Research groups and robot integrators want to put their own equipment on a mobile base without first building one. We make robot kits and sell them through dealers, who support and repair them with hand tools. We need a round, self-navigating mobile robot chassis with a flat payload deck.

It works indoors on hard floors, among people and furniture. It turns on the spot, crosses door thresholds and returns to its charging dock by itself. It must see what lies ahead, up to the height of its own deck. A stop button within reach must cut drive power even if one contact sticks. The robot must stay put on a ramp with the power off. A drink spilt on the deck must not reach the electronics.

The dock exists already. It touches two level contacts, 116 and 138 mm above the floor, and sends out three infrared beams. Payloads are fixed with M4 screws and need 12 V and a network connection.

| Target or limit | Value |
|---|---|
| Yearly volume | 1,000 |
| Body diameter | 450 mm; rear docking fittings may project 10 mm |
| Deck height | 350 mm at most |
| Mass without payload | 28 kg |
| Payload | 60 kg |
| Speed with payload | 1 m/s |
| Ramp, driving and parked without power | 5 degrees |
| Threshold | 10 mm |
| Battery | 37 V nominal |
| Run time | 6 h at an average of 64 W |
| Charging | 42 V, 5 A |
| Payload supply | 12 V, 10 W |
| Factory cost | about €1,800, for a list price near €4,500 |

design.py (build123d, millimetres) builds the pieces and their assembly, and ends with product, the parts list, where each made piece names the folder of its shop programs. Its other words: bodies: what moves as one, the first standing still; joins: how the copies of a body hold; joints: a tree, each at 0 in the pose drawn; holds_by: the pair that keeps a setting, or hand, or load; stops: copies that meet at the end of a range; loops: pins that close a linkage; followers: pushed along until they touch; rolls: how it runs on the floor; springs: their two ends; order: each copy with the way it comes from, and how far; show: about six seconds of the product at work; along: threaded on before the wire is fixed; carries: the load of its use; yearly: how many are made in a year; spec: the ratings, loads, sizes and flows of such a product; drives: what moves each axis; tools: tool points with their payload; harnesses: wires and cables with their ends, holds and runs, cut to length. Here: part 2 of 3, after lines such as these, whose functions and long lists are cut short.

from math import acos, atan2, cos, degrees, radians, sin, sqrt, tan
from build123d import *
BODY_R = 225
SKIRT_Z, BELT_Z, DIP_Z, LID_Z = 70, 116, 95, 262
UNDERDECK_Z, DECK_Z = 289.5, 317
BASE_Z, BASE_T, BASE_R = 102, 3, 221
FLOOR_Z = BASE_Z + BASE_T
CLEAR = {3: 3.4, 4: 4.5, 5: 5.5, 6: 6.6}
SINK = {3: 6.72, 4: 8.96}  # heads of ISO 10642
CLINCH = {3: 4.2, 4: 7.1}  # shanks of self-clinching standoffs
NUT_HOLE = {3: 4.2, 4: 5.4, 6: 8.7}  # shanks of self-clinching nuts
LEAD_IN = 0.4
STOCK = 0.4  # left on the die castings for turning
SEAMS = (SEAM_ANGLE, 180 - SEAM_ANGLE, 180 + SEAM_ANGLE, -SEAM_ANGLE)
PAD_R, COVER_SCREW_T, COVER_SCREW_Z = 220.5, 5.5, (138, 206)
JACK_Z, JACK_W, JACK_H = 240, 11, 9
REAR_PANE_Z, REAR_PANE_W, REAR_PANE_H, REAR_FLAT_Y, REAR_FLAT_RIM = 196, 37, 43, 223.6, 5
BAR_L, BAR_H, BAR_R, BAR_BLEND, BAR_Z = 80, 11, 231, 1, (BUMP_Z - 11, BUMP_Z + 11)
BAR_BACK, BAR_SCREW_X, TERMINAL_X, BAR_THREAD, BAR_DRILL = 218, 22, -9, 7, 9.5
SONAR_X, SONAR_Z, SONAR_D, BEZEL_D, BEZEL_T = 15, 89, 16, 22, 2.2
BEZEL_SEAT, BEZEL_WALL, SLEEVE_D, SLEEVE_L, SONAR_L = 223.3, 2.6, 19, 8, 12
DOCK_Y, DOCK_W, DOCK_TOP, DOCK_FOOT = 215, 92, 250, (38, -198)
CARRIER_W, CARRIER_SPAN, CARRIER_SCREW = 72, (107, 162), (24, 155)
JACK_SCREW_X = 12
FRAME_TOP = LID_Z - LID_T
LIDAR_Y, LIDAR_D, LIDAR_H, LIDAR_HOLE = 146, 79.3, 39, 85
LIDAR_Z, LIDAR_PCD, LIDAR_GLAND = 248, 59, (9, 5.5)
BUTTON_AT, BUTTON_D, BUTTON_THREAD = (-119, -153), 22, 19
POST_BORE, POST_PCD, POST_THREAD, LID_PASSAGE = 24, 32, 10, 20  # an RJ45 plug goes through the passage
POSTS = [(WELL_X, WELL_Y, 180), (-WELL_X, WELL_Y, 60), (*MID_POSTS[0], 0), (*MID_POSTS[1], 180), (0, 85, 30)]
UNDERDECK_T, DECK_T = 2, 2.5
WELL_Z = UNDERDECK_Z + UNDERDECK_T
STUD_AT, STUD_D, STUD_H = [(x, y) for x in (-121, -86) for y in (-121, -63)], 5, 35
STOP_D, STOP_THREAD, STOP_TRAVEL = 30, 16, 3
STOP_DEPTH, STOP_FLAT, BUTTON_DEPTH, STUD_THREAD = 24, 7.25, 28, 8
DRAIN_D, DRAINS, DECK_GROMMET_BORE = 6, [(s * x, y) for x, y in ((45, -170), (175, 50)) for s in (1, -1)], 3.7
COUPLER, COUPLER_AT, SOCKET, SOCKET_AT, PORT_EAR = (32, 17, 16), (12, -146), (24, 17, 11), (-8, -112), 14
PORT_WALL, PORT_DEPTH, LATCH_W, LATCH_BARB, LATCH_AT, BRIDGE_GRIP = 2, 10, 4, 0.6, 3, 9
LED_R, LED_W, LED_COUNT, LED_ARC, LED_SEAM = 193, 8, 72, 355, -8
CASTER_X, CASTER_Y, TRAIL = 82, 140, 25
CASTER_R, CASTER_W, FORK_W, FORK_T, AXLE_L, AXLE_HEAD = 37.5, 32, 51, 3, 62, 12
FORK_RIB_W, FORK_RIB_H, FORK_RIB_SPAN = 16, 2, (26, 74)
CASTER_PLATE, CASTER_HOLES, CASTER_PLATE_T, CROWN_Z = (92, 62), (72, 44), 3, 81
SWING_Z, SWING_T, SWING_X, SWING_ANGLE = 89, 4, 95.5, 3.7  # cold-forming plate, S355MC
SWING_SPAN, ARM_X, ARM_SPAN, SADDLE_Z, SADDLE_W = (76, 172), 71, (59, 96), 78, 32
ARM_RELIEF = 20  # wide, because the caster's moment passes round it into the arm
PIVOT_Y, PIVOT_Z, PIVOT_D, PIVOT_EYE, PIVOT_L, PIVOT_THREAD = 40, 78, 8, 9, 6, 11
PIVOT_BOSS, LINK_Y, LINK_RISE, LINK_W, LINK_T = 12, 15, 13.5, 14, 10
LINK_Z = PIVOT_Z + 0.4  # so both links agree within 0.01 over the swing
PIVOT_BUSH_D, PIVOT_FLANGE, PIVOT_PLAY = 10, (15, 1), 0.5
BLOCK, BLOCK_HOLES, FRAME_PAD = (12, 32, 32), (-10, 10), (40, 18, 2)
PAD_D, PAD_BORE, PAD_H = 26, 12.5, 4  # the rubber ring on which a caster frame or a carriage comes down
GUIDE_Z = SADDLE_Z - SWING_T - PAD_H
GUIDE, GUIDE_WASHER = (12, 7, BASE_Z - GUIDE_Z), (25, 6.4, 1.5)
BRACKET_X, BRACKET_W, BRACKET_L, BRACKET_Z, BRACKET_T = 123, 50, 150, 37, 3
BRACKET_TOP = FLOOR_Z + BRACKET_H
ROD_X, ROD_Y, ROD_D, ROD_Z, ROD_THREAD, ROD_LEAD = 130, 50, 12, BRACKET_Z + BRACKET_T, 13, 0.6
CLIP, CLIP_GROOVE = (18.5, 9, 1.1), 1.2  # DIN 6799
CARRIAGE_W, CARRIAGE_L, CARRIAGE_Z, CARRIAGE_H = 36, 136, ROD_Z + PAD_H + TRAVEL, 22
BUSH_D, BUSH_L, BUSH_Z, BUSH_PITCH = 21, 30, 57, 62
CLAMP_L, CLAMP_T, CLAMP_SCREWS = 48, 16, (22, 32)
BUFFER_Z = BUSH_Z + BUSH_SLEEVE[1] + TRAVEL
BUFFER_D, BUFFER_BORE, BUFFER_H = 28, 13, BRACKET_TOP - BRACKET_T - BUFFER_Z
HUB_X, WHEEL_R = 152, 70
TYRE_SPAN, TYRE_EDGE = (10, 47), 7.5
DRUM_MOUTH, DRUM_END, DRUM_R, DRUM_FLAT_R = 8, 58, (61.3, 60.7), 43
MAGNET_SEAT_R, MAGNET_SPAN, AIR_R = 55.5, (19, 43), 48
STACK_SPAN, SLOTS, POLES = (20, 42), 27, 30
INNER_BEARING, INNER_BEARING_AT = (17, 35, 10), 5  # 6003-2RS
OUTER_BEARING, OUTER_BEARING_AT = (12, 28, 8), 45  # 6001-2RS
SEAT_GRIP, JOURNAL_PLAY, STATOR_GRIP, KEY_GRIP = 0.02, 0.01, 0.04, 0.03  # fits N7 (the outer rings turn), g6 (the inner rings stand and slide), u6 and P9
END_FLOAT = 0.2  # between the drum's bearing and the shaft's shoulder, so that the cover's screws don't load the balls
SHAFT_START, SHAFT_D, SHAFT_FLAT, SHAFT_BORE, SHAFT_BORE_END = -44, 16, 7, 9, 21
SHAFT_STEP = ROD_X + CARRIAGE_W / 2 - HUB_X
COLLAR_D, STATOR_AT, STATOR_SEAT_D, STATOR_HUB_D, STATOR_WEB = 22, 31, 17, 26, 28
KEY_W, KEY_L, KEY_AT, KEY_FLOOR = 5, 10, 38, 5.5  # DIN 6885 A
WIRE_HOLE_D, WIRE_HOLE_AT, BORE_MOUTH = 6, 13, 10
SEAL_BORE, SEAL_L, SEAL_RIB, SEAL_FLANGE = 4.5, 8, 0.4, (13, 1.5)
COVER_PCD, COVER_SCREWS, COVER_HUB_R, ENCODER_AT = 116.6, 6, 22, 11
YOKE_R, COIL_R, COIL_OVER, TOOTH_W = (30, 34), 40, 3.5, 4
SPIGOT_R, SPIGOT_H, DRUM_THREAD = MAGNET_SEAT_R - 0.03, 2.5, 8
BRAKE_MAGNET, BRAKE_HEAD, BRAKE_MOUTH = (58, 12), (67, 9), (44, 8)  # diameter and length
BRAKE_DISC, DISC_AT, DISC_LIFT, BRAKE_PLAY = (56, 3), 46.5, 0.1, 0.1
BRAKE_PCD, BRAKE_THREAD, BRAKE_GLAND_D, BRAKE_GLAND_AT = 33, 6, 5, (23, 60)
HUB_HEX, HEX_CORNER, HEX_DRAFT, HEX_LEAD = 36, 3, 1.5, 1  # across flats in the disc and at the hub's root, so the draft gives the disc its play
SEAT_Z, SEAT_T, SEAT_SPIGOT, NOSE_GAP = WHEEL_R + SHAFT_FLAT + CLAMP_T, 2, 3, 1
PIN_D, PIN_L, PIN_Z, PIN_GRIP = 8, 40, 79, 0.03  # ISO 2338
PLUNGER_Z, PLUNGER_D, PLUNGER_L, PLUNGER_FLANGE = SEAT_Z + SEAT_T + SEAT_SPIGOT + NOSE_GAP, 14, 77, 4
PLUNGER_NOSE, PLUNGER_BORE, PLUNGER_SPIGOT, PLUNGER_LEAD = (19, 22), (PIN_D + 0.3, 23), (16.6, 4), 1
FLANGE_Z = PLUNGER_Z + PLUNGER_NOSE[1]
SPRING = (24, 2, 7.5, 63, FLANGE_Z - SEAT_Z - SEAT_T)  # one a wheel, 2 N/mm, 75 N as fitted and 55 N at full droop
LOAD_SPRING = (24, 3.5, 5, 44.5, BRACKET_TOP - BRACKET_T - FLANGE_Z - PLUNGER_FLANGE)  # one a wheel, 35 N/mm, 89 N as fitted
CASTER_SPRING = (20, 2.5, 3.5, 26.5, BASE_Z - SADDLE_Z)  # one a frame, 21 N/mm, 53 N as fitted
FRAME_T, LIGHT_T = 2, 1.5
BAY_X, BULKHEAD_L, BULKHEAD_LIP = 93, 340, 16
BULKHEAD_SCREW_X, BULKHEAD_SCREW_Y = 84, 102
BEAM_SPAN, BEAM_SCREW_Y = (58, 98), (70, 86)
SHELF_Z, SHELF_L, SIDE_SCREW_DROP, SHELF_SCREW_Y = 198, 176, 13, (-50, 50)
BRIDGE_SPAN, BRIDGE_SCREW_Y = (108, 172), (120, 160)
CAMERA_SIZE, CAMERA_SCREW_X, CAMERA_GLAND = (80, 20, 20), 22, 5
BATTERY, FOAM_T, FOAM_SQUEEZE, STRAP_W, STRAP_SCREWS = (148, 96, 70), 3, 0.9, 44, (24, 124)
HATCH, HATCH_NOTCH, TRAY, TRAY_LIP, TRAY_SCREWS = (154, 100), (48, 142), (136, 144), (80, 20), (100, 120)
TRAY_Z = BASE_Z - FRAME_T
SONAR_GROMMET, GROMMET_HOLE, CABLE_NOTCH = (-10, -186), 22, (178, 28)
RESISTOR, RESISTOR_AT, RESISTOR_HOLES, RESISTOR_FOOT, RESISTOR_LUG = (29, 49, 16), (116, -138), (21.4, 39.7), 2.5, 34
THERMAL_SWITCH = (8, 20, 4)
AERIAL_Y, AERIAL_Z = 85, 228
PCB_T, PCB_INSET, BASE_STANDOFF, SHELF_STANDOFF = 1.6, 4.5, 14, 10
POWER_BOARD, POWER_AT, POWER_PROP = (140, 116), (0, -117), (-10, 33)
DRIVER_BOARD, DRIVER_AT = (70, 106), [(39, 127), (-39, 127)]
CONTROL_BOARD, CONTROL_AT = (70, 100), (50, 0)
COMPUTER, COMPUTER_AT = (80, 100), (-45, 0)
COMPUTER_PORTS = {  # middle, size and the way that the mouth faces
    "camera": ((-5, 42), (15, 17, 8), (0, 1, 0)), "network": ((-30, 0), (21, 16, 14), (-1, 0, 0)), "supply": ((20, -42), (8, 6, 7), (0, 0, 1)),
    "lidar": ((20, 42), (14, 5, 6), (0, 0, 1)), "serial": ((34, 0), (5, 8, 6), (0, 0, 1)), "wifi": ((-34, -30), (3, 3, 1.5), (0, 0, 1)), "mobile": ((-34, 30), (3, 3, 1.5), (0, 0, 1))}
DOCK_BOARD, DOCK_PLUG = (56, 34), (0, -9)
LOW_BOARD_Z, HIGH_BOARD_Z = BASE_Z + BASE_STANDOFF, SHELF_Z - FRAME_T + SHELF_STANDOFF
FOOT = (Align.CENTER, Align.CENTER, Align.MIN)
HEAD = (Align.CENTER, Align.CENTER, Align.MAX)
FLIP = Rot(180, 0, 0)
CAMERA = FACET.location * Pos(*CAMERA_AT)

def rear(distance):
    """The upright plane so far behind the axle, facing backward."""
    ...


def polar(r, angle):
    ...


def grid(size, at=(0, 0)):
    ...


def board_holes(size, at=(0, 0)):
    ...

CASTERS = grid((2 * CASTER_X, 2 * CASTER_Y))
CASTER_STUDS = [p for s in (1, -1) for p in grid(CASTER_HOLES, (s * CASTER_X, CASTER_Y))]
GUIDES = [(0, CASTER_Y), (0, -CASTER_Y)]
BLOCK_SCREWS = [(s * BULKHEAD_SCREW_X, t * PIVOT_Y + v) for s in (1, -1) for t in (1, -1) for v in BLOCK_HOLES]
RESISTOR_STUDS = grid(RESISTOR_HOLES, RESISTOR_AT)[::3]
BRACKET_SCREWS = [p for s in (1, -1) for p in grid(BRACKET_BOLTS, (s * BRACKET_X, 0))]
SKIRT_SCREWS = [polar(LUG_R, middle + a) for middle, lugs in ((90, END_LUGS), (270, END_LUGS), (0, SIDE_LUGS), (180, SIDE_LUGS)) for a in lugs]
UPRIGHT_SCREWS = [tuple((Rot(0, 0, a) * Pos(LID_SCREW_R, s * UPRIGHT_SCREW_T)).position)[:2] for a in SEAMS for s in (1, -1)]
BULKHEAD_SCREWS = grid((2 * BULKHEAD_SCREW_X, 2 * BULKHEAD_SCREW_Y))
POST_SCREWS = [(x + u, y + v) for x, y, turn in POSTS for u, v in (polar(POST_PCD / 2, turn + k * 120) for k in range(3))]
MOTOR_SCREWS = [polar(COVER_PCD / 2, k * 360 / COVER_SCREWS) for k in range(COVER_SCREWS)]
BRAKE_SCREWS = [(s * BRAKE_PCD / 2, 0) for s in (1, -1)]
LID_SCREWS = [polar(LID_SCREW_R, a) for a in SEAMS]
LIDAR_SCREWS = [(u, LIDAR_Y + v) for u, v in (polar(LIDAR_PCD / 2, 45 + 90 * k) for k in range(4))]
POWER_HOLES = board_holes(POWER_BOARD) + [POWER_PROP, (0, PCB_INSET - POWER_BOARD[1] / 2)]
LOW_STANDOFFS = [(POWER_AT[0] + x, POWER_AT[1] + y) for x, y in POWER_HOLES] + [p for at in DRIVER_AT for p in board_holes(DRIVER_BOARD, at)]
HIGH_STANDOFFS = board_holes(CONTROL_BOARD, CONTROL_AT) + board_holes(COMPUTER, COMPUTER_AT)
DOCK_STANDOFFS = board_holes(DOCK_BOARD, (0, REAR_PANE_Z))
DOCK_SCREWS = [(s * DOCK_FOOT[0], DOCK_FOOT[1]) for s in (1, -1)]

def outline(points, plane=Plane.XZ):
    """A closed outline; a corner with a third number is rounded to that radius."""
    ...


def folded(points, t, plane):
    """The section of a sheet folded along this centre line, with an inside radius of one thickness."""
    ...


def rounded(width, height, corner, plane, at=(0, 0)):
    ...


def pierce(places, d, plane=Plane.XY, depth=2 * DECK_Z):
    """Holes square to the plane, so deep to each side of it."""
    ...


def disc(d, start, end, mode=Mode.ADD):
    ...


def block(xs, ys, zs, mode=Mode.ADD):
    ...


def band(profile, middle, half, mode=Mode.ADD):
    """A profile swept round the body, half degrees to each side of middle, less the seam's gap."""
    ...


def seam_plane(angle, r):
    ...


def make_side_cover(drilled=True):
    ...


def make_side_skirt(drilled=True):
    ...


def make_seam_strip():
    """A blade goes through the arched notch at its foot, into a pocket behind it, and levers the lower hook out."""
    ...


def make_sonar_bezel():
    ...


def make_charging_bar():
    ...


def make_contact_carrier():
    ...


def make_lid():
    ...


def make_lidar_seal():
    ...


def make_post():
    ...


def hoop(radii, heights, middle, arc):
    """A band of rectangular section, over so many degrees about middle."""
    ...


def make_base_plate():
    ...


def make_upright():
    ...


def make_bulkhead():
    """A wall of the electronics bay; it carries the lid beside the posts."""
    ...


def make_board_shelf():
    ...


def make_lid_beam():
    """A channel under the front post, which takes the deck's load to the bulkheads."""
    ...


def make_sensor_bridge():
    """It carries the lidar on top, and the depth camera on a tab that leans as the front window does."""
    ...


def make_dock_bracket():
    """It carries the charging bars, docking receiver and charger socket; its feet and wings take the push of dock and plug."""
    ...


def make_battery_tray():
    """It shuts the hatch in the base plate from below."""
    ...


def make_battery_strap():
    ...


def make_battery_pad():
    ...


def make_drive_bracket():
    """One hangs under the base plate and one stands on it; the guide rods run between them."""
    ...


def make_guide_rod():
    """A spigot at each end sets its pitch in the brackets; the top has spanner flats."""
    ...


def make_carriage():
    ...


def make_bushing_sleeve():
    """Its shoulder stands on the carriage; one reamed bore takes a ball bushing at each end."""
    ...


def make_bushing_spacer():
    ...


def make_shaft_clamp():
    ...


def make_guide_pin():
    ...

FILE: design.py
def tube(outside, bore, length):
    with BuildPart() as ring:
        disc(outside, 0, length)
        disc(bore, 0, length, Mode.SUBTRACT)
    return ring.part


def coil(outside, wire, coils, free, fitted):
    return tube(outside, outside - 2 * wire, fitted)


def make_spring():
    return coil(*SPRING)


def make_load_spring():
    return coil(*LOAD_SPRING)


def make_spring_seat():
    """It lies round the guide pin and centres the soft spring; the plunger's nose lands on it."""
    bore, spigot, rim, top = PIN_D / 2 + 0.15, SPRING[0] / 2 - SPRING[1] - 0.2, SPRING[0] / 2, SEAT_T + SEAT_SPIGOT
    cored = [(bore + 1.8, 0), (bore + 1.9, top - SEAT_T), (spigot - 2.1, top - SEAT_T), (spigot - 1.9, 0)]
    with BuildPart() as seat:
        revolve(outline([(bore + 0.1, 0), *cored, (rim, 0), (rim - 0.05, SEAT_T), (spigot, SEAT_T), (spigot - 0.4, top), (bore, top)]), Axis.Z)
    return seat.part


def make_plunger():
    """It hangs on its clip while the soft spring works alone; once the wheel has risen by the gap under its nose, it goes up against the load spring."""
    (nose, flange), (bore, deep), (spigot, high), groove = PLUNGER_NOSE, PLUNGER_BORE, PLUNGER_SPIGOT, BRACKET_TOP - PLUNGER_Z
    with BuildPart() as plunger:
        disc(nose, 0, flange)
        disc(LOAD_SPRING[0], flange, flange + PLUNGER_FLANGE)
        disc(spigot, flange, flange + PLUNGER_FLANGE + high)
        disc(PLUNGER_D, flange, PLUNGER_L)
        disc(PLUNGER_D + 1, groove, groove + CLIP_GROOVE, Mode.SUBTRACT)
        disc(CLIP[1], flange, PLUNGER_L)
        disc(bore, 0, deep, Mode.SUBTRACT)
        chamfer(plunger.edges().group_by(Axis.Z)[0] + plunger.edges().group_by(Axis.Z)[-1], PLUNGER_LEAD)
    return plunger.part


def make_bump_stop():
    return tube(BUFFER_D, BUFFER_BORE, BUFFER_H)


def make_droop_pad():
    return tube(PAD_D, PAD_BORE, PAD_H)


def make_ball_bushing():
    with BuildPart() as bush:
        disc(BUSH_D - 0.02, 0, BUSH_L)  # slips into its H7 seat with retaining compound
        chamfer(bush.edges().filter_by(GeomType.CIRCLE), 0.4)
        disc(ROD_D + 0.04, 0, BUSH_L, Mode.SUBTRACT)
    return bush.part


# Hub motor

SHAFT_STEPS = [(SHAFT_D - 0.04, SHAFT_START, SHAFT_STEP), (INNER_BEARING[0] - JOURNAL_PLAY, SHAFT_STEP, INNER_BEARING_AT + INNER_BEARING[2]), (COLLAR_D, INNER_BEARING_AT + INNER_BEARING[2], STATOR_AT),
               (STATOR_SEAT_D + STATOR_GRIP, STATOR_AT, OUTER_BEARING_AT), (OUTER_BEARING[0] - JOURNAL_PLAY, OUTER_BEARING_AT, OUTER_BEARING_AT + OUTER_BEARING[2])]


def make_motor_shaft():
    with BuildPart() as shaft:
        for d, start, end in SHAFT_STEPS:
            disc(d, start, end)
        ends = [(d, start) for d, start, end in SHAFT_STEPS[:1]] + [(d, end) for d, start, end in SHAFT_STEPS[3:]]
        chamfer([e for e in shaft.edges().filter_by(GeomType.CIRCLE) if any(abs(2 * e.radius - d) + abs(e.arc_center.Z - z) < 0.01 for d, z in ends)], LEAD_IN)
        disc(SHAFT_BORE, SHAFT_START, SHAFT_BORE_END, Mode.SUBTRACT)
        with Locations((0, 0, SHAFT_START)):  # a lead-in for the seal
            Cone(BORE_MOUTH / 2, 0, BORE_MOUTH / 2 / tan(radians(30)), align=FOOT, mode=Mode.SUBTRACT)
        with Locations(*[Pos(0, 0, WIRE_HOLE_AT) * Rot(s * 45, 0, 0) for s in (1, -1)]):
            Cylinder(WIRE_HOLE_D / 2, COLLAR_D, align=FOOT, mode=Mode.SUBTRACT)
        block((SHAFT_FLAT, SHAFT_D), (-SHAFT_D, SHAFT_D), (SHAFT_STEP - CARRIAGE_W - 0.2, SHAFT_STEP + 0.2), Mode.SUBTRACT)  # the clamp lies in this flat
        with BuildSketch(Plane.YZ.offset(KEY_FLOOR)):
            with Locations((0, KEY_AT)):
                SlotOverall(KEY_L, KEY_W - KEY_GRIP, rotation=90)
        extrude(amount=KEY_W, mode=Mode.SUBTRACT)
    return shaft.part


def make_cable_seal():
    """It is closed round the laid harness and pushed in up to its flange; only its two ribs are larger than the shaft's bore, and they have room to spread."""
    (flange, t), body, crest, bore = SEAL_FLANGE, SHAFT_BORE / 2 - SEAL_RIB, SHAFT_BORE / 2 + SEAL_RIB, SEAL_BORE / 2
    ribs = [p for z in (2, 5) for p in ((body, z), (crest, z + 0.3), (crest, z + 0.8), (body, z + 1.8))]
    with BuildPart() as seal:
        revolve(outline([(bore, -t, 1), (flange / 2, -t), (flange / 2, 0), (body, 0), *ribs, (body - LEAD_IN, SEAL_L), (bore, SEAL_L)]), Axis.Z)
    return seal.part


def make_stator_key():
    with BuildPart() as key:
        with BuildSketch(Plane.YZ.offset(KEY_FLOOR)):
            with Locations((0, KEY_AT)):
                SlotOverall(KEY_L, KEY_W, rotation=90)
        extrude(amount=KEY_W)
    return key.part


def make_motor_drum(machined=True):
    seat, hub, floor = (OUTER_BEARING[1] - SEAT_GRIP) / 2, OUTER_BEARING_AT, OUTER_BEARING_AT + OUTER_BEARING[2] + END_FLOAT
    inside, mouth = DRUM_END - 3, DRUM_MOUTH - STOCK
    with BuildPart() as boss:  # it turns the brake's disc
        with BuildSketch() as section:
            RegularPolygon(HUB_HEX / 2, 6, major_radius=False)
            fillet(section.vertices(), HEX_CORNER)
        extrude(amount=inside - hub, taper=HEX_DRAFT)
        chamfer(boss.edges().group_by(Axis.Z)[-1], HEX_LEAD)
    with BuildPart() as drum:
        revolve(outline([(0, DRUM_END), (DRUM_FLAT_R, DRUM_END), (DRUM_R[1], TYRE_SPAN[1]), (DRUM_R[0], mouth), (MAGNET_SEAT_R - 0.3, mouth), (MAGNET_SEAT_R - 1.4, 47, 3), (DRUM_FLAT_R - 1.5, inside, 3),
                         (0, inside)]), Axis.Z)
        with Locations(Pos(0, 0, inside) * FLIP):
            add(boss.part)
        fillet(drum.faces().sort_by_distance((HUB_HEX, 0, inside))[0].inner_wires()[0].edges(), 1.5)
        revolve(outline([(0, hub), (seat - 0.3, hub), (seat - 0.8, floor - STOCK, 0.8), (seat - 2.5, floor - STOCK), (seat - 2.8, inside, 0.8), (0, inside)]), Axis.Z, mode=Mode.SUBTRACT)
        if machined:
            disc(2 * WHEEL_R, 0, DRUM_MOUTH, Mode.SUBTRACT)
            for r, start, end in ((MAGNET_SEAT_R, DRUM_MOUTH, MAGNET_SPAN[1]), (seat, hub, floor)):
                revolve(outline([(0, start), (r + LEAD_IN, start), (r, start + LEAD_IN), (r, end), (0, end)]), Axis.Z, mode=Mode.SUBTRACT)
            pierce(MOTOR_SCREWS, 3, Plane.XY.offset(DRUM_MOUTH), DRUM_THREAD)
            pierce(MOTOR_SCREWS, 2.5, Plane.XY.offset(DRUM_MOUTH), DRUM_THREAD + 2)
    return drum.part


def make_motor_cover(machined=True):
    seat, back, top = (INNER_BEARING[1] - SEAT_GRIP) / 2, INNER_BEARING_AT, INNER_BEARING_AT + INNER_BEARING[2]
    rim, face, spigot = DRUM_R[0] - 0.2, DRUM_MOUTH + STOCK, DRUM_MOUTH + SPIGOT_H
    with BuildPart() as cover:
        revolve(outline([(seat - 3, back - 2), (COVER_HUB_R - 2, back - 2), (COVER_HUB_R + 1, back, 2), (rim - 0.2, back), (rim, face), (SPIGOT_R + 0.6, face), (SPIGOT_R + 0.3, spigot), (SPIGOT_R - 2.4, spigot),
                         (SPIGOT_R - 2.8, DRUM_MOUTH, 1), (COVER_HUB_R + 0.8, DRUM_MOUTH, 1.5), (COVER_HUB_R + 0.3, top), (seat - 0.3, top), (seat - 0.85, back + STOCK, 0.8), (seat - 2.7, back + STOCK)]), Axis.Z)
        if machined:
            revolve(outline([(0, top), (seat + LEAD_IN, top), (seat, top - LEAD_IN), (seat, back), (0, back)]), Axis.Z, mode=Mode.SUBTRACT)
            for r, start, end in ((SPIGOT_R, spigot, DRUM_MOUTH), (COVER_HUB_R, top, ENCODER_AT)):
                revolve(outline([(WHEEL_R, start), (r - LEAD_IN, start), (r, start - LEAD_IN), (r, end), (WHEEL_R, end)]), Axis.Z, mode=Mode.SUBTRACT)
            pierce(MOTOR_SCREWS, CLEAR[3])
    return cover.part


def make_tyre():
    """It is vulcanised onto the drum's rim."""
    (inner, outer), crown = TYRE_SPAN, 0.4
    rim = DRUM_R[1] + (DRUM_R[0] - DRUM_R[1]) * (outer - inner) / (outer - DRUM_MOUTH + STOCK)
    with BuildPart() as tyre:
        revolve(outline([(rim, inner), (WHEEL_R - crown, inner, TYRE_EDGE), (WHEEL_R, inner + 14), (WHEEL_R, outer - 14), (WHEEL_R - crown, outer, TYRE_EDGE), (DRUM_R[1], outer)]), Axis.Z)
    return tyre.part


def make_magnet_ring():
    with BuildPart() as ring:
        with BuildSketch(Plane.XY.offset(MAGNET_SPAN[0])):
            Circle(MAGNET_SEAT_R - 0.03)
            Circle(AIR_R + 3, mode=Mode.SUBTRACT)
            with PolarLocations(AIR_R + 2, POLES):
                Rectangle(4, 9)
        extrude(amount=MAGNET_SPAN[1] - MAGNET_SPAN[0])
    return ring.part


def make_stator_core():
    """Its hub centres the brake, and its web takes the brake's screws and leads."""
    start, end = STACK_SPAN
    with BuildPart() as core:
        with BuildSketch(Plane.XY.offset(start)):
            Circle(AIR_R - 0.5)
            Circle(AIR_R - 2.7, mode=Mode.SUBTRACT)
            with PolarLocations(AIR_R, SLOTS, 180 / SLOTS):
                Rectangle(8, 3.2, mode=Mode.SUBTRACT)
            with PolarLocations(COIL_R, SLOTS):
                Rectangle(13, TOOTH_W)
            Circle(YOKE_R[1])
        extrude(amount=end - start)
        disc(2 * YOKE_R[0], start, STATOR_WEB, Mode.SUBTRACT)
        disc(2 * YOKE_R[0], STATOR_AT, end, Mode.SUBTRACT)
        disc(STATOR_HUB_D, STATOR_AT, end + 1)
        chamfer(core.edges().sort_by(Axis.Z)[-1], LEAD_IN)
        disc(COLLAR_D + 0.5, start, STATOR_AT, Mode.SUBTRACT)
        disc(STATOR_SEAT_D, start, end + 1, Mode.SUBTRACT)
        block((0, KEY_FLOOR + KEY_W + 0.3), (-KEY_W / 2, KEY_W / 2), (start, end + 1), Mode.SUBTRACT)
        pierce(BRAKE_SCREWS, CLEAR[4])
        pierce([polar(*BRAKE_GLAND_AT)], BRAKE_GLAND_D + 0.5)
    return core.part


def make_stator_winding():
    start, end = STACK_SPAN
    with BuildPart() as winding:
        disc(2 * YOKE_R[1] + 4, start - COIL_OVER, start - 1)
        disc(2 * YOKE_R[1] - 2, start - COIL_OVER, start - 1, Mode.SUBTRACT)
        with BuildSketch(*[seam_plane(k * 360 / SLOTS, COIL_R) for k in range(SLOTS)]):
            with Locations((0, (start + end) / 2)):
                RectangleRounded(TOOTH_W + 3.6, end - start + 2 * COIL_OVER, 2.5)
                Rectangle(TOOTH_W, end - start, mode=Mode.SUBTRACT)
        extrude(amount=4.7, both=True)
    return winding.part


def make_hall_board():
    """Three Hall sensors reach into the slots; the encoder's reader faces its ring."""
    back = STACK_SPAN[0] - COIL_OVER
    with BuildPart() as board:
        band([(COVER_HUB_R + 1, back - PCB_T), (AIR_R - 0.5, back - PCB_T), (AIR_R - 0.5, back), (COVER_HUB_R + 1, back)], 270, 50)
        with Locations(*[Rot(0, 0, (k + 0.5) * 360 / SLOTS) * Pos(AIR_R - 1.6, 0, back) for k in (17, 20, 23)]):
            Box(1.5, 2.8, COIL_OVER + 4, align=FOOT)
        block((-2.5, 2.5), (-COVER_HUB_R - 1.5, -COVER_HUB_R - 5.5), (back - PCB_T - 1.1, back - PCB_T))
    return board.part


def make_holding_brake():
    """Magnet, springs, armature and end plate. The gland of its leads goes through the stator's web and clocks it."""
    (magnet, deep), (head, high), (mouth, sunk), (lining, t) = BRAKE_MAGNET, BRAKE_HEAD, BRAKE_MOUTH, BRAKE_DISC
    top = STATOR_AT + deep + high
    with BuildPart() as brake:
        disc(magnet, STATOR_AT, top - high)
        disc(head, top - high, top)
        disc(STATOR_HUB_D + BRAKE_PLAY, STATOR_AT, top, Mode.SUBTRACT)
        chamfer(brake.edges().group_by(Axis.Z)[0], LEAD_IN)
        disc(mouth, top - sunk, top, Mode.SUBTRACT)
        disc(lining + 1, DISC_AT - DISC_LIFT, DISC_AT + t + DISC_LIFT, Mode.SUBTRACT)
        pierce(BRAKE_SCREWS, 4, Plane.XY.offset(STATOR_AT), BRAKE_THREAD)
        with Locations(polar(*BRAKE_GLAND_AT)):
            disc(BRAKE_GLAND_D, STATOR_WEB, STATOR_AT)
    return brake.part


def make_brake_disc():
    lining, t = BRAKE_DISC
    with BuildPart() as rotor:  # a steel core with a lining on each face
        disc(lining, DISC_AT, DISC_AT + t)
        hexagon(HUB_HEX, DISC_AT, DISC_AT + t, Mode.SUBTRACT)
    return rotor.part


def make_encoder_ring():
    return tube(2 * COVER_HUB_R + 12, 2 * COVER_HUB_R + 0.06, 2)


def make_bearing_ring(size, inner):
    bore, outside, width = size
    race = bore + 0.32 * (outside - bore)
    return tube(race, bore, width) if inner else tube(outside, race + 0.1, width)

# Casters: the swivel axis is z, and the wheel trails toward +y


def frame_tail(plane, eye_z):
    """A tapered lever from the pivot's boss to the link's eye."""
    reach, rise = LINK_Y - PIVOT_Y, eye_z - PIVOT_Z
    heading, spread = degrees(atan2(rise, reach)), degrees(acos((PIVOT_BOSS - PIVOT_EYE) / sqrt(reach ** 2 + rise ** 2)))
    eyes = [(PIVOT_Y, PIVOT_Z, PIVOT_BOSS), (LINK_Y, eye_z, PIVOT_EYE)]
    with BuildSketch(plane) as tail:
        Polygon(*[(y + u, z + v) for s in (-1, 1) for y, z, r in eyes[::-s] for u, v in [polar(r, heading + s * spread)]], align=None)
        for y, z, r in eyes:
            with Locations((y, z)):
                Circle(r)
    return tail.sketch


def make_caster_frame():
    """Two arms reach past the battery to the pivots, and end in a rising and a falling tail; the spring stands in a saddle between the casters."""
    t, (near, far), (neck, root) = SWING_T, SWING_SPAN, ARM_SPAN
    x, z, low, edge = SWING_X - t / 2, SWING_Z + t / 2, SADDLE_Z - t / 2, PIVOT_Z - PIVOT_EYE
    half = [(SADDLE_W / 2, low), (SADDLE_W / 2 + z - low, z), (x, z), (x, edge)]
    with BuildPart() as frame:
        extrude(folded([(-u, v) for u, v in half[::-1]] + half, t, rear(-far)), far - PIVOT_Y)
        block((-BODY_R, BODY_R), (0, neck), (SWING_Z - t, BASE_Z), Mode.SUBTRACT)
        extrude(rounded(2 * ARM_X, 2 * near, 6, Plane.XY), BASE_Z, mode=Mode.SUBTRACT)
        for s in (1, -1):
            arm, eye_z = Plane.YZ.offset(s * x), LINK_Z + s * LINK_RISE
            extrude(outline([(root - 10, edge), (root, edge), (root, SADDLE_Z - t)], arm), t, both=True, mode=Mode.SUBTRACT)  # room for the swivelling fork
            block((s * (SWING_X - 2 * t), s * BODY_R), (root, far), (0, BASE_Z), Mode.SUBTRACT)
            extrude(rounded(CASTER_PLATE[0], 2 * (far - CASTER_Y), 8, Plane.XY.offset(SWING_Z), (s * CASTER_X, CASTER_Y)), t)
            pierce([(s * (SWING_X - 2 * t), root + ARM_RELIEF / 2)], ARM_RELIEF)  # bend relief
            extrude(frame_tail(arm, eye_z), t / 2, both=True)
            pierce([(PIVOT_Y, PIVOT_Z), (LINK_Y, eye_z)], PIVOT_BUSH_D, arm, t)
        pierce(CASTER_STUDS, 6)
        pierce(GUIDES[:1], GUIDE[0] + 1.5)
    return frame.part


def make_frame_link():
    """It joins one frame's upper tail to the other's lower one, and hooks under the motor cable."""
    upper, lower = (LINK_Y, LINK_RISE), (-LINK_Y, -LINK_RISE)
    with BuildPart() as link:
        with BuildSketch():
            with BuildLine() as middle:
                Line(upper, (LINK_Y, -LINK_RISE))
                CenterArc((0, -LINK_RISE), LINK_Y, 0, -180)
            SlotArc(middle.wire(), LINK_W)
        extrude(amount=LINK_T)
        pierce([upper, lower], 6)
    return link.part


def make_pivot_block():
    with BuildPart() as pivot:
        Box(*BLOCK, align=HEAD)
        pierce([(0, y) for y in BLOCK_HOLES], CLEAR[4])
        pierce([(0, PIVOT_Z - BASE_Z)], 6, Plane.YZ)
    return pivot.part


def make_pivot_bush():
    flange, t = PIVOT_FLANGE
    with BuildPart() as bush:
        disc(flange, 0, t)
        disc(PIVOT_BUSH_D + 0.04, t, t + SWING_T)
        disc(PIVOT_D + 0.04, 0, t + SWING_T, Mode.SUBTRACT)
    return bush.part


def make_pivot_screw():
    with BuildPart() as screw:
        disc(6, -PIVOT_THREAD, 0)
        disc(PIVOT_D - 0.03, 0, PIVOT_L)
        disc(13, PIVOT_L, PIVOT_L + 5.5)
        hexagon(4, PIVOT_L + 2.2, PIVOT_L + 5.5, Mode.SUBTRACT)
    return screw.part


def make_caster_spring():
    return coil(*CASTER_SPRING)


def make_spring_guide():
    return tube(*GUIDE)


def make_frame_pad():
    with BuildPart() as pad:
        extrude(rounded(*FRAME_PAD[:2], 3, Plane.XY), FRAME_PAD[2])
    return pad.part


def make_caster_plate():
    low = SWING_Z - CASTER_PLATE_T
    with BuildPart() as plate:
        extrude(rounded(*CASTER_PLATE, 8, Plane.XY.offset(low)), CASTER_PLATE_T)
        disc(FORK_W - 3, CROWN_Z, low)
        disc(12, CROWN_Z - 5, CROWN_Z)
        disc(32, CROWN_Z - 5, CROWN_Z - FORK_T - 0.1)
        pierce(grid(CASTER_HOLES), CLEAR[6])
    return plate.part


def make_caster_fork():
    r, eye = FORK_W / 2, 10
    with BuildPart() as fork:
        for half, top, reach, mode in ((r, CROWN_Z, TRAIL + eye, Mode.ADD), (r - FORK_T, CROWN_Z - FORK_T, TRAIL + 2 * eye, Mode.SUBTRACT)):
            with BuildSketch():
                Circle(half)
                Rectangle(2 * half, reach, align=(Align.CENTER, Align.MIN))
            extrude(amount=top, mode=mode)
        for s in (1, -1):  # a rib is pressed into each leg
            rib = [(s * (r + rise), TRAIL + way * (FORK_RIB_W / 2 - rise)) for way in (1, -1) for rise in (0, FORK_RIB_H)[::way]]
            extrude(outline(rib, Plane.XY.offset(FORK_RIB_SPAN[0])), FORK_RIB_SPAN[1] - FORK_RIB_SPAN[0])
        cheek = [(TRAIL + eye, CROWN_Z - 12, 10), (TRAIL - 3, CROWN_Z + 1), (-r - 1, CROWN_Z + 1), (-r - 1, CROWN_Z - 4), (2, CASTER_R + 2, 20), (TRAIL + eye, CASTER_R - 20, eye)]
        extrude(outline(cheek, Plane.YZ), FORK_W, both=True, mode=Mode.INTERSECT)
        with Locations(Pos(0, TRAIL, CASTER_R) * Rot(0, 90, 0)):
            Cylinder(AXLE_HEAD / 2, AXLE_L)
            Cylinder(AXLE_HEAD / 2, CASTER_W + 0.4, mode=Mode.SUBTRACT)
            Cylinder(4, AXLE_L)
        chamfer(fork.edges().group_by(Axis.X)[0] + fork.edges().group_by(Axis.X)[-1], 0.8)
    return fork.part


def make_caster_wheel():
    w = CASTER_W / 2
    half = [(4.04, w), (10, w), (11, w - 1.5), (22, w - 1.5), (23, w), (CASTER_R, w, 14)]
    with BuildPart() as wheel:
        revolve(outline(half + [(p[0], -p[1], *p[2:]) for p in half[::-1]]), Axis.Z)
    return wheel.part


# Boards


def bare_board(size, holes=None):
    with BuildPart() as board:
        extrude(rounded(*size, 2, Plane.XY), PCB_T)
        pierce(holes or board_holes(size), 3.2)
    return board.part


def make_power_board():
    return bare_board(POWER_BOARD, POWER_HOLES)


def make_wheel_driver():
    return bare_board(DRIVER_BOARD)


def make_controller():
    return bare_board(CONTROL_BOARD)


def make_dock_receiver():
    return bare_board(DOCK_BOARD)


# Bought units


def make_battery():
    with BuildPart() as pack:
        Box(*BATTERY, align=FOOT)
        fillet(pack.edges(), 4)
    return pack.part


def make_computer():
    with BuildPart() as computer:
        add(bare_board(COMPUTER))
        block((-18, 26), (-24, 24), (PCB_T, 8))
        with Locations((4, 0, 8)):
            with GridLocations(0, 5.2, 1, 10):
                Box(44, 1.2, 16, align=FOOT)
        for (x, y), size, mouth in COMPUTER_PORTS.values():
            with Locations((x, y, PCB_T)):
                Box(*size, align=FOOT)
    return computer.part


def make_lidar():
    with BuildPart() as lidar:
        revolve(outline([(0, 0), (LIDAR_D / 2, 0), (LIDAR_D / 2, 11), (LIDAR_D / 2 - 0.55, LIDAR_H, 2.5), (0, LIDAR_H)]), Axis.Z)
        with Locations(rear(LIDAR_D / 2 - 2).location * Pos(0, LIDAR_GLAND[1])):
            Cylinder(3.5, LIDAR_GLAND[0] + 2, align=FOOT)
        pierce([(x, y - LIDAR_Y) for x, y in LIDAR_SCREWS], 3, depth=5)
    return lidar.part


def make_depth_camera():
    """It looks along z, and is screwed on by its back."""
    width, height, depth = CAMERA_SIZE
    with BuildPart() as camera:
        extrude(rounded(width, height, 6, Plane.XY), depth)
        pierce([(x, 0) for x in (-25, 0, 25)], 9, Plane.XY.offset(depth), 1)
        pierce([(s * CAMERA_SCREW_X, 0) for s in (1, -1)], 3, depth=5)
        with Locations(Pos(width / 2, 0, depth / 2) * Rot(0, 90, 0)):
            Cylinder(3.5, CAMERA_GLAND, align=FOOT)
    return camera.part


def make_sonar():
    with BuildPart() as sonar:
        with GridLocations(2 * SONAR_X, 0, 2, 1):
            Cylinder(SONAR_D / 2, SONAR_L, align=HEAD)
        block((-25, 25), (-10, 10), (-SONAR_L - PCB_T, -SONAR_L))
        block((-6, 6), (-2.5, 2.5), (-SONAR_L - PCB_T - 6, -SONAR_L))
    return sonar.part


def make_charger_socket():
    nose = BODY_R - 0.5 - DOCK_Y + FRAME_T
    with BuildPart() as socket:  # takes a 5.5 x 2.1 barrel plug
        block((-JACK_W / 2, JACK_W / 2), (-JACK_H / 2, JACK_H / 2), (-6, nose))
        extrude(rounded(2 * JACK_SCREW_X + 8, JACK_H + 2, 3, Plane.XY), -3)
        pierce([(s * JACK_SCREW_X, 0) for s in (1, -1)], CLEAR[3])
        disc(6.3, nose - 9.5, nose, Mode.SUBTRACT)
        disc(2, 0, nose - 2)
    return socket.part


def make_stop_switch():
    with BuildPart() as switch:
        disc(STOP_THREAD, -10, 0)
        block((STOP_FLAT, STOP_THREAD), (-STOP_THREAD, STOP_THREAD), (-10, 0), Mode.SUBTRACT)
        disc(STOP_THREAD - 1.5, -STOP_DEPTH, -10)
        disc(22, 0, 10)
        disc(12, 1, 5 + STOP_TRAVEL - 2, Mode.SUBTRACT)
        disc(10, 1, 10, Mode.SUBTRACT)
    return switch.part


def make_stop_button():
    top, r = DECK_Z + 1 - WELL_Z, STOP_D / 2
    with BuildPart() as button:
        revolve(outline([(0, 10 + STOP_TRAVEL), (r - 3, 10 + STOP_TRAVEL), (r, 15), (r, top - 1, 4), (6, top), (0, top)]), Axis.Z)
        disc(9.9, 1 + STOP_TRAVEL, 15)
        disc(11.9, 1 + STOP_TRAVEL, 3 + STOP_TRAVEL)
    return button.part


def make_power_button():
    with BuildPart() as button:
        revolve(outline([(0, 0), (BUTTON_D / 2, 0), (BUTTON_D / 2, 3, 0.8), (8, 3), (8, 2.5), (7.6, 2.5), (7.6, 3), (0, 3)]), Axis.Z)
        disc(BUTTON_THREAD, -12, 0)
        disc(BUTTON_THREAD - 2, -BUTTON_DEPTH, -12)
    return button.part


def make_light_strip():
    step = LED_ARC / LED_COUNT
    with BuildPart() as strip:
        hoop((LED_R, LED_R + 1), (-LED_W / 2, LED_W / 2), 180, LED_ARC)
        with PolarLocations(LED_R + 1.5, LED_COUNT, 180 - (LED_ARC - step) / 2, LED_ARC):
            Box(2, 3.5, 2.8)
    return strip.part


def make_port(size, latched=False):
    """A flanged coupler in the deck's opening, with a socket at one end."""
    mouth, top = size[0] / 2, size[2]
    with BuildPart() as port:
        Box(*size, align=FOOT)
        for s in (1, -1):
            extrude(rounded(8, 14, 3, Plane.XY, (s * 8, s * (PORT_EAR - 3))), 3)
            pierce([(s * 8, s * PORT_EAR)], CLEAR[3])
        block((mouth - PORT_DEPTH, mouth), (PORT_WALL - size[1] / 2, size[1] / 2 - PORT_WALL), (PORT_WALL, top - PORT_WALL), Mode.SUBTRACT)
        if latched:
            extrude(outline([(mouth, top), (mouth - LATCH_AT + 1, top + LATCH_BARB), (mouth - LATCH_AT, top + LATCH_BARB), (mouth - LATCH_AT, top)]), LATCH_W / 2, both=True)
    return port.part


def make_stop_bridge():
    """A latching plug that shuts both stop channels at the payload socket. A payload that covers the stop button brings its own, and plugs it in here instead."""
    mouth, half, top = SOCKET[0] / 2, SOCKET[1] / 2 - PORT_WALL - 0.05, SOCKET[2]
    back, catch, arm, body = mouth + BRIDGE_GRIP, mouth - LATCH_AT - 0.05, top + LATCH_BARB + 0.1, top - PORT_WALL - 0.05
    with BuildPart() as bridge:
        block((mouth - PORT_DEPTH, back), (-half, half), (PORT_WALL + 0.05, body))
        extrude(outline([(back, body), (back, arm + 1), (catch - 2.5, arm + 1), (catch - 2.5, arm), (catch - 1, top + 0.05), (catch, top + 0.05), (catch, arm), (back - 1.5, arm), (back - 1.5, body)]), LATCH_W / 2, both=True)
    return bridge.part


def make_aerial():
    with BuildPart() as aerial:
        revolve(outline([(0, -8), (3, -8), (3, 0), (5, 0), (4, 50, 3), (0, 50)]), Axis.Z)
    return aerial.part


def make_grommet(hole, bore, sheet):
    r, b = hole / 2, bore / 2
    with BuildPart() as grommet:
        revolve(outline([(b, -2, 1), (r - 0.4, -2), (r + 0.8, 0), (r, 0), (r, sheet), (r + 2, sheet), (r + 2, sheet + 2, 1), (b, sheet + 2, 1)]), Axis.Z)
    return grommet.part


def make_brake_resistor():
    width, length, height = RESISTOR
    with BuildPart() as resistor:
        Box(width, length, RESISTOR_FOOT, align=FOOT)
        extrude(rounded(14, height, 2, Plane.XZ, (0, height / 2)), length / 2, both=True)
        with Locations((0, 0, height / 2)):
            Box(2, 2 * RESISTOR_LUG + 4, 4)
        pierce(grid(RESISTOR_HOLES)[::3], 3.2)
    return resistor.part


def make_thermal_switch():
    with BuildPart() as switch:
        Box(*THERMAL_SWITCH, align=FOOT)
        fillet(switch.edges().filter_by(Axis.Y), 1)
    return switch.part


def make_deck_stud():
    with BuildPart() as stud:
        disc(STUD_D, 0, STUD_H)
        for z in (0, STUD_H):
            pierce([(0, 0)], 3, Plane.XY.offset(z), STUD_THREAD)
    return stud.part


# Standard parts


def hexagon(flats, start, end, mode=Mode.ADD):
    with BuildSketch(Plane.XY.offset(start)) as sketch:
        RegularPolygon(flats / 2, 6, major_radius=False)
    extrude(sketch.sketch, end - start, mode=mode)


def make_screw(kind, d, length):
    r = d / 2
    if kind == "button":  # ISO 7380
        rim, top = {3: 5.7, 4: 7.6, 5: 9.5, 6: 10.5}[d] / 2, 0.55 * d
        head = [(r, 0), (rim, 0), (rim, 0.15 * top), (0.78 * rim, 0.68 * top), (0.45 * rim, top)]
    elif kind == "cap":  # ISO 4762
        rim, top = {6: 10}[d] / 2, d
        head = [(r, 0), (rim, 0), (rim, 0.9 * d), (rim - 0.1 * d, d)]
    else:  # ISO 10642
        rim, top = SINK[d] / 2, 0
        head = [(r, r - rim), (rim, 0)]
    with BuildPart() as screw:
        revolve(outline([(0, -length), (0.8 * r, -length), (r, 0.2 * r - length), *head, (0, top)]), Axis.Z)
        hexagon({6: 5}[d] if kind == "cap" else {3: 2, 4: 2.5, 5: 3, 6: 4}[d], top - 0.4 * d, top, Mode.SUBTRACT)
    return screw.part


def make_nut(d, flats, height, collar=0.0):
    with BuildPart() as nut:
        hexagon(flats, 0, height)
        if collar:
            disc(flats - 0.5, height, height + collar)
        disc(d, 0, height + collar, Mode.SUBTRACT)
    return nut.part


def make_clinch_nut(d):
    outside, height = {3: (6.3, 1.5), 4: (7.9, 2), 6: (11, 4)}[d]
    with BuildPart() as nut:
        disc(outside, 0, height)
        disc(NUT_HOLE[d], -0.9, 0)
        disc(d, -0.9, height, Mode.SUBTRACT)
    return nut.part


def make_clinch_stud(d, length):
    with BuildPart() as stud:
        disc(d, 0, length)
        chamfer(stud.edges().sort_by(Axis.Z)[-1], 0.1 * d)
    return stud.part


def make_clip():
    outside, groove, t = CLIP
    with BuildPart() as clip:
        add(tube(*CLIP))
        block((0, outside), (-0.42 * groove, 0.42 * groove), (0, t), Mode.SUBTRACT)
    return clip.part


SIDES = [Rot(0, 0, 0), Rot(0, 0, 180)]  # right and left, or front and rear
HUBS = [side * Plane((HUB_X, 0, WHEEL_R), (0, 0, 1), (1, 0, 0)).location for side in SIDES]
RODS = [(s * ROD_X, s * t * ROD_Y) for s in (1, -1) for t in (1, -1)]
SWIVELS = [Pos(x, y) * Rot(0, 0, 0 if y > 0 else 180) for x, y in CASTERS]
PIVOT_X = BULKHEAD_SCREW_X + BLOCK[0] / 2
PIVOTS = [side * Pos(s * PIVOT_X, y, z + s * rise) * Rot(0, s * 90, 0) for y, z, rise in ((PIVOT_Y, PIVOT_Z, 0), (LINK_Y, LINK_Z, LINK_RISE)) for side in SIDES for s in (1, -1)]  # the frames' four, then the links'
DOCK_INSIDE = DOCK_Y - FRAME_T
RECEIVER_Y = DOCK_Y - BASE_STANDOFF - PCB_T


def on(places, z):
    return [Pos(p[0], p[1], z) for p in places]


def behind(places, distance):
    return [rear(distance).location * Pos(*p) for p in places]


if __name__ == "__main__":
    side_cover, side_skirt, seam_strip, bezel, charging_bar, post = make_side_cover(), make_side_skirt(), make_seam_strip(), make_sonar_bezel(), make_charging_bar(), make_post()
    upright, bulkhead, bracket, rod, carriage, clamp = make_upright(), make_bulkhead(), make_drive_bracket(), make_guide_rod(), make_carriage(), make_shaft_clamp()
    spring, bump_stop, droop_pad, bushing, driver = make_spring(), make_bump_stop(), make_droop_pad(), make_ball_bushing(), make_wheel_driver()
    shaft, key, drum, motor_cover, tyre, magnets = make_motor_shaft(), make_stator_key(), make_motor_drum(), make_motor_cover(), make_tyre(), make_magnet_ring()
    core, winding, hall_board, encoder_ring = make_stator_core(), make_stator_winding(), make_hall_board(), make_encoder_ring()
    holding_brake, brake_disc = make_holding_brake(), make_brake_disc()
    rings = {(size, inner): make_bearing_ring(size, inner) for size in (INNER_BEARING, OUTER_BEARING) for inner in (True, False)}
    caster_plate, caster_fork, caster_wheel, caster_nut = make_caster_plate(), make_caster_fork(), make_caster_wheel(), make_nut(6, 10, 5.2, 1.8)
    aerial, grommet, stud, lock_nut, aerial_nut = make_aerial(), make_grommet(GROMMET_HOLE, GROMMET_HOLE - 4, BASE_T), make_deck_stud(), make_nut(5, 8, 4.7, 1.5), make_nut(6, 10, 3)
    spacer_h, cable_seal, spring_seat = DECK_Z - DECK_T - UNDERDECK_Z, make_cable_seal(), make_spring_seat()
    sleeve, bushing_spacer, guide_pin, frame_link = make_bushing_sleeve(), make_bushing_spacer(), make_guide_pin(), make_frame_link()
    m3_clinch, m4_clinch, m3_nut, deck_grommet = make_clinch_nut(3), make_clinch_nut(4), make_nut(3, 5.5, 2.4), make_grommet(LID_PASSAGE, DECK_GROMMET_BORE, UNDERDECK_T)
    long_standoff, short_standoff = tube(CLINCH[3], 3, BASE_STANDOFF), tube(CLINCH[3], 3, SHELF_STANDOFF)
    deck_spacer, rim_spacer = tube(CLINCH[4], 4, spacer_h), tube(CLINCH[3], 3, spacer_h)
    caster_frame, pivot_block, pivot_bush, pivot_screw, frame_pad = make_caster_frame(), make_pivot_block(), make_pivot_bush(), make_pivot_screw(), make_frame_pad()
    caster_spring, spring_guide, guide_washer, load_spring, plunger, clip = make_caster_spring(), make_spring_guide(), tube(*GUIDE_WASHER), make_load_spring(), make_plunger(), make_clip()
    m3_stud, m6_stud, m6_clinch = make_clinch_stud(3, 10), make_clinch_stud(6, 16), make_clinch_nut(6)
    m3x6, m3x8, m4x6, m4x8, m4x10, m4x40, m5x12, m5x16, m6x45 = (make_screw("button", *size) for size in ((3, 6), (3, 8), (4, 6), (4, 8), (4, 10), (4, 40), (5, 12), (5, 16), (6, 45)))
    m3_sunk, m4_sunk, m4x10_sunk, m6x30 = make_screw("sunk", 3, 8), make_screw("sunk", 4, 8), make_screw("sunk", 4, 10), make_screw("cap", 6, 30)
    pairs = lambda x, z: [(x, z), (-x, z)]
    wall_screws = lambda ys, top: [Pos(s * (BAY_X + FRAME_T), y, top - SIDE_SCREW_DROP) * Rot(0, s * 90, 0) for s in (1, -1) for y in ys]
    wall_nuts = lambda ys, top: [p * Pos(0, 0, -2 * FRAME_T) * FLIP for p in wall_screws(ys, top)]

    assembly = Compound(children=[
        Pos(0, 0, BASE_Z) * make_base_plate(),  # Base plate-1
        *[p * long_standoff for p in on(LOW_STANDOFFS, BASE_Z)],  # Base standoff
        *[p * m4_clinch for p in on(SKIRT_SCREWS + grid(TRAY_SCREWS), FLOOR_Z) + [q * FLIP for q in on(BULKHEAD_SCREWS + DOCK_SCREWS, BASE_Z)]],  # Base nut
        Pos(*SONAR_GROMMET, BASE_Z) * grommet,  # Grommet-1
        *[p * m3_stud for p in on(RESISTOR_STUDS, BASE_Z)],  # Resistor stud
        Pos(*RESISTOR_AT, FLOOR_Z) * make_brake_resistor(),  # Brake resistor-1
        Pos(*RESISTOR_AT, FLOOR_Z + RESISTOR[2]) * make_thermal_switch(),  # Thermal switch-1
        *[p * m3_nut for p in on(RESISTOR_STUDS, FLOOR_Z + RESISTOR_FOOT)],  # Resistor nut
        *[side * caster_frame for side in SIDES],  # Caster frame
        *[side * p * frame_pad for side in SIDES for p in on(pairs(CASTER_X, CASTER_Y), SWING_Z + SWING_T)],  # Frame pad
        *[side * p * pivot_block for side in SIDES for p in on(pairs(BULKHEAD_SCREW_X, PIVOT_Y), BASE_Z)],  # Pivot block
        *[p * Pos(0, 0, PIVOT_PLAY) * pivot_bush for p in PIVOTS],  # Pivot bush
        *[p * pivot_screw for p in PIVOTS],  # Pivot screw
        *[side * Plane.YZ.offset(PIVOT_X - LINK_T).location * Pos(0, LINK_Z) * frame_link for side in SIDES],  # Frame link
        *[p * FLIP * m4x40 for p in on(BLOCK_SCREWS, BASE_Z - BLOCK[2])],  # Block screw
        *[p * m4_clinch for p in on(BLOCK_SCREWS, FLOOR_Z + FRAME_T)],  # Block nut
        *[p * spring_guide for p in on(GUIDES, GUIDE_Z)],  # Spring guide
        *[p * caster_spring for p in on(GUIDES, SADDLE_Z)],  # Caster spring
        *[p * FLIP * guide_washer for p in on(GUIDES, GUIDE_Z)],  # Guide washer
        *[p * FLIP * m6x45 for p in on(GUIDES, GUIDE_Z - GUIDE_WASHER[2])],  # Guide screw
        *[p * m6_clinch for p in on(GUIDES, FLOOR_Z)],  # Guide nut
        *[p * caster_plate for p in SWIVELS],  # Caster plate
        *[p * caster_fork for p in SWIVELS],  # Caster fork
        *[p * Pos(0, TRAIL, CASTER_R) * Rot(0, 90, 0) * caster_wheel for p in SWIVELS],  # Caster wheel
        *[side * p * FLIP * m6_stud for side in SIDES for p in on(CASTER_STUDS, SWING_Z + SWING_T)],  # Caster stud
        *[side * p * FLIP * caster_nut for side in SIDES for p in on(CASTER_STUDS, SWING_Z - CASTER_PLATE_T)],  # Caster nut
        *[side * p * bracket for p in (Pos(BRACKET_X, 0, BASE_Z), Pos(BRACKET_X, 0, FLOOR_Z) * FLIP) for side in SIDES],  # Drive bracket
        *[p * FLIP * m5x16 for p in on(BRACKET_SCREWS, BASE_Z - BRACKET_T)],  # Bracket bolt
        *[p * lock_nut for p in on(BRACKET_SCREWS, FLOOR_Z + BRACKET_T)],  # Bracket nut
        *[p * rod for p in on(RODS, ROD_Z)],  # Guide rod
        *[p * m5x12 for p in [q * FLIP for q in on(RODS, BRACKET_Z)] + on(RODS, BRACKET_TOP)],  # Rod screw
        *[p * droop_pad for p in on(RODS, ROD_Z) + on(GUIDES, GUIDE_Z)],  # Droop pad
        *[side * Pos(ROD_X, 0, CARRIAGE_Z) * carriage for side in SIDES],  # Carriage
        *[p * sleeve for p in on(RODS, BUSH_Z)],  # Bushing sleeve
        *[p * bushing for p in on(RODS, BUSH_Z) + on(RODS, BUSH_Z + BUSH_PITCH)],  # Ball bushing
        *[p * bushing_spacer for p in on(RODS, BUSH_Z + BUSH_L)],  # Bushing spacer
        *[p * bump_stop for p in on(RODS, BUFFER_Z)],  # Bump stop
        *[p * guide_pin for p in on(pairs(ROD_X, 0), PIN_Z)],  # Guide pin
        *[p * spring_seat for p in on(pairs(ROD_X, 0), SEAT_Z)],  # Spring seat
        *[p * spring for p in on(pairs(ROD_X, 0), SEAT_Z + SEAT_T)],  # Spring
        *[p * plunger for p in on(pairs(ROD_X, 0), PLUNGER_Z)],  # Plunger
        *[p * load_spring for p in on(pairs(ROD_X, 0), FLANGE_Z + PLUNGER_FLANGE)],  # Load spring
        *[p * clip for p in on(pairs(ROD_X, 0), BRACKET_TOP)],  # Plunger clip
        *[side * Pos(ROD_X, 0, WHEEL_R + SHAFT_FLAT) * clamp for side in SIDES],  # Shaft clamp
        *[side * p * m6x30 for side in SIDES for p in on(grid(CLAMP_SCREWS, (ROD_X, 0)), SEAT_Z)],  # Clamp screw
        *[hub * shaft for hub in HUBS],  # Motor shaft
        *[hub * Pos(0, 0, SHAFT_START) * cable_seal for hub in HUBS],  # Cable seal
        *[hub * key for hub in HUBS],  # Stator key
        *[hub * core for hub in HUBS],  # Stator
        *[hub * winding for hub in HUBS],  # Stator winding
        *[hub * hall_board for hub in HUBS],  # Hall board
        *[hub * holding_brake for hub in HUBS],  # Holding brake
        *[hub * brake_disc for hub in HUBS],  # Brake disc
        *[hub * p * FLIP * m4x8 for hub in HUBS for p in on(BRAKE_SCREWS, STATOR_WEB)],  # Brake screw with thread lock
        *[hub * Pos(0, 0, INNER_BEARING_AT) * rings[INNER_BEARING, True] for hub in HUBS],  # Cover bearing inner ring
        *[hub * Pos(0, 0, INNER_BEARING_AT) * rings[INNER_BEARING, False] for hub in HUBS],  # Cover bearing outer ring
        *[hub * Pos(0, 0, OUTER_BEARING_AT + END_FLOAT) * rings[OUTER_BEARING, True] for hub in HUBS],  # Drum bearing inner ring
        *[hub * Pos(0, 0, OUTER_BEARING_AT + END_FLOAT) * rings[OUTER_BEARING, False] for hub in HUBS],  # Drum bearing outer ring
        *[hub * drum for hub in HUBS],  # Motor drum
        *[hub * magnets for hub in HUBS],  # Magnet ring
        *[hub * tyre for hub in HUBS],  # Tyre
        *[hub * motor_cover for hub in HUBS],  # Motor cover
        *[hub * Pos(0, 0, ENCODER_AT) * encoder_ring for hub in HUBS],  # Encoder ring
        *[hub * p * FLIP * m3x8 for hub in HUBS for p in on(MOTOR_SCREWS, INNER_BEARING_AT)],  # Motor screw
        Pos(0, 0, TRAY_Z) * make_battery_tray(),  # Battery tray-1
        *[p * FLIP * m4_clinch for p in on(grid(STRAP_SCREWS), TRAY_Z)],  # Tray nut
        *[p * FLIP * m4x8 for p in on(grid(TRAY_SCREWS), TRAY_Z)],  # Tray screw
        Pos(0, 0, BASE_Z) * make_battery(),  # Battery-1
        Pos(0, 0, BASE_Z + BATTERY[2] - FOAM_SQUEEZE) * make_battery_pad(),  # Battery pad-1
        Pos(0, 0, BASE_Z) * make_battery_strap(),  # Battery strap-1
        *[p * m4x6 for p in on(grid(STRAP_SCREWS), BASE_Z + LIGHT_T)],  # Strap screw
        *[side * bulkhead for side in SIDES],  # Bulkhead
        *[p * m4x8 for p in on(BULKHEAD_SCREWS, FLOOR_Z + FRAME_T)],  # Bulkhead screw
        *[Pos(-BAY_X - FRAME_T, s * AERIAL_Y, AERIAL_Z) * Rot(0, -90, 0) * aerial for s in (-1, 1)],  # Aerial
        *[Pos(-BAY_X, s * AERIAL_Y, AERIAL_Z) * Rot(0, 90, 0) * aerial_nut for s in (-1, 1)],  # Aerial nut
        Pos(*POWER_AT, LOW_BOARD_Z) * make_power_board(),  # Power board-1
        *[p * driver for p in on(DRIVER_AT, LOW_BOARD_Z)],  # Wheel driver

        *[p * m3x6 for p in on(LOW_STANDOFFS, LOW_BOARD_Z + PCB_T)],  # Lower board screw
        Location() * make_board_shelf(),  # Board shelf-1
        *[p * short_standoff for p in on(HIGH_STANDOFFS, SHELF_Z - FRAME_T)],  # Shelf standoff
        *[p * m4_clinch for p in wall_nuts(SHELF_SCREW_Y, SHELF_Z)],  # Shelf nut
        *[p * m4x8 for p in wall_screws(SHELF_SCREW_Y, SHELF_Z)],  # Shelf screw
        Pos(*CONTROL_AT, HIGH_BOARD_Z) * make_controller(),  # Controller-1
        Pos(*COMPUTER_AT, HIGH_BOARD_Z) * make_computer(),  # Computer-1
        *[p * m3x6 for p in on(HIGH_STANDOFFS, HIGH_BOARD_Z + PCB_T)],  # Upper board screw
        Location() * make_sensor_bridge(),  # Sensor bridge-1
        *[p * m4_clinch for p in wall_nuts(BRIDGE_SCREW_Y, LIDAR_Z)],  # Bridge nut
        *[p * m4x8 for p in wall_screws(BRIDGE_SCREW_Y, LIDAR_Z)],  # Bridge screw
        Pos(0, LIDAR_Y, LIDAR_Z) * Rot(0, 0, -90) * make_lidar(),  # Lidar-1
        *[p * FLIP * m3x6 for p in on(LIDAR_SCREWS, LIDAR_Z - FRAME_T)],  # Lidar screw
        CAMERA * make_depth_camera(),  # Depth camera-1
        *[CAMERA * p * FLIP * m3x6 for p in on(pairs(CAMERA_SCREW_X, 0), -FRAME_T)],  # Camera screw
        Location() * make_lid_beam(),  # Lid beam-1
        *[p * m4_clinch for p in wall_nuts(BEAM_SCREW_Y, FRAME_TOP)],  # Beam nut
        *[p * m4x8 for p in wall_screws(BEAM_SCREW_Y, FRAME_TOP)],  # Beam screw
        Location() * make_dock_bracket(),  # Dock bracket-1
        *[p * m4x8 for p in on(DOCK_SCREWS, FLOOR_Z + FRAME_T) + wall_screws([-BRIDGE_SCREW_Y[1]], LIDAR_Z)],  # Dock screw
        *[p * m4_clinch for p in wall_nuts([-BRIDGE_SCREW_Y[1]], LIDAR_Z)],  # Wing nut
        *[p * m3_clinch for p in [q * FLIP for q in behind(pairs(*CARRIER_SCREW), DOCK_INSIDE)] + behind(pairs(JACK_SCREW_X, JACK_Z), DOCK_Y)],  # Dock nut
        *[p * FLIP * long_standoff for p in behind(DOCK_STANDOFFS, DOCK_Y)],  # Dock standoff
        *[p * make_dock_receiver() for p in behind([(0, REAR_PANE_Z)], RECEIVER_Y)],  # Dock receiver
        *[p * FLIP * m3x6 for p in behind(DOCK_STANDOFFS, RECEIVER_Y)],  # Receiver screw
        rear(DOCK_Y).location * make_contact_carrier(),  # Contact carrier-1
        *[p * m3x8 for p in behind(pairs(*CARRIER_SCREW), BAR_BACK)],  # Carrier screw
        *[p * charging_bar for p in behind([(0, z) for z in BAR_Z], BAR_BACK)],  # Charging bar
        *[p * FLIP * m3x8 for z in BAR_Z for p in behind(pairs(BAR_SCREW_X, z), DOCK_Y)],  # Bar screw
        *[p * FLIP * m3x6 for p in behind([(TERMINAL_X, z) for z in BAR_Z], BAR_BACK)],  # Terminal screw
        *[p * make_charger_socket() for p in behind([(0, JACK_Z)], DOCK_INSIDE)],  # Charger socket
        *[p * FLIP * m3x8 for p in behind(pairs(JACK_SCREW_X, JACK_Z), DOCK_INSIDE - 3)],  # Socket screw
        *[Rot(0, 0, a) * upright for a in SEAMS],  # Upright
        *[p * m4_clinch for p in on(UPRIGHT_SCREWS, FLOOR_Z + FRAME_T) + [q * FLIP for q in on(LID_SCREWS, FRAME_TOP - FRAME_T)]],  # Upright nut
        *[seam_plane(a, PAD_R - FRAME_T).location * Pos(*p) * FLIP * m3_clinch for a in SEAMS for z in COVER_SCREW_Z for p in pairs(COVER_SCREW_T, z)],  # Cover nut
        *[p * FLIP * m4x8 for p in on(UPRIGHT_SCREWS, BASE_Z)],  # Upright screw
        Pos(0, 0, FRAME_TOP) * make_lid(),  # Lid-1
        Pos(0, LIDAR_Y, FRAME_TOP) * FLIP * make_lidar_seal(),  # Lidar seal-1
        *[p * FLIP * m4x10_sunk for p in on(POST_SCREWS, FRAME_TOP)],  # Post foot screw
        *[p * m4_sunk for p in on(LID_SCREWS, LID_Z)],  # Lid screw
        Pos(*BUTTON_AT, LID_Z) * make_power_button(),  # Power button-1
        Pos(*BUTTON_AT, FRAME_TOP) * FLIP * make_nut(BUTTON_THREAD, 22, 3),  # Button nut-1
        *[Pos(x, y, LID_Z) * Rot(0, 0, turn) * post for x, y, turn in POSTS],  # Post
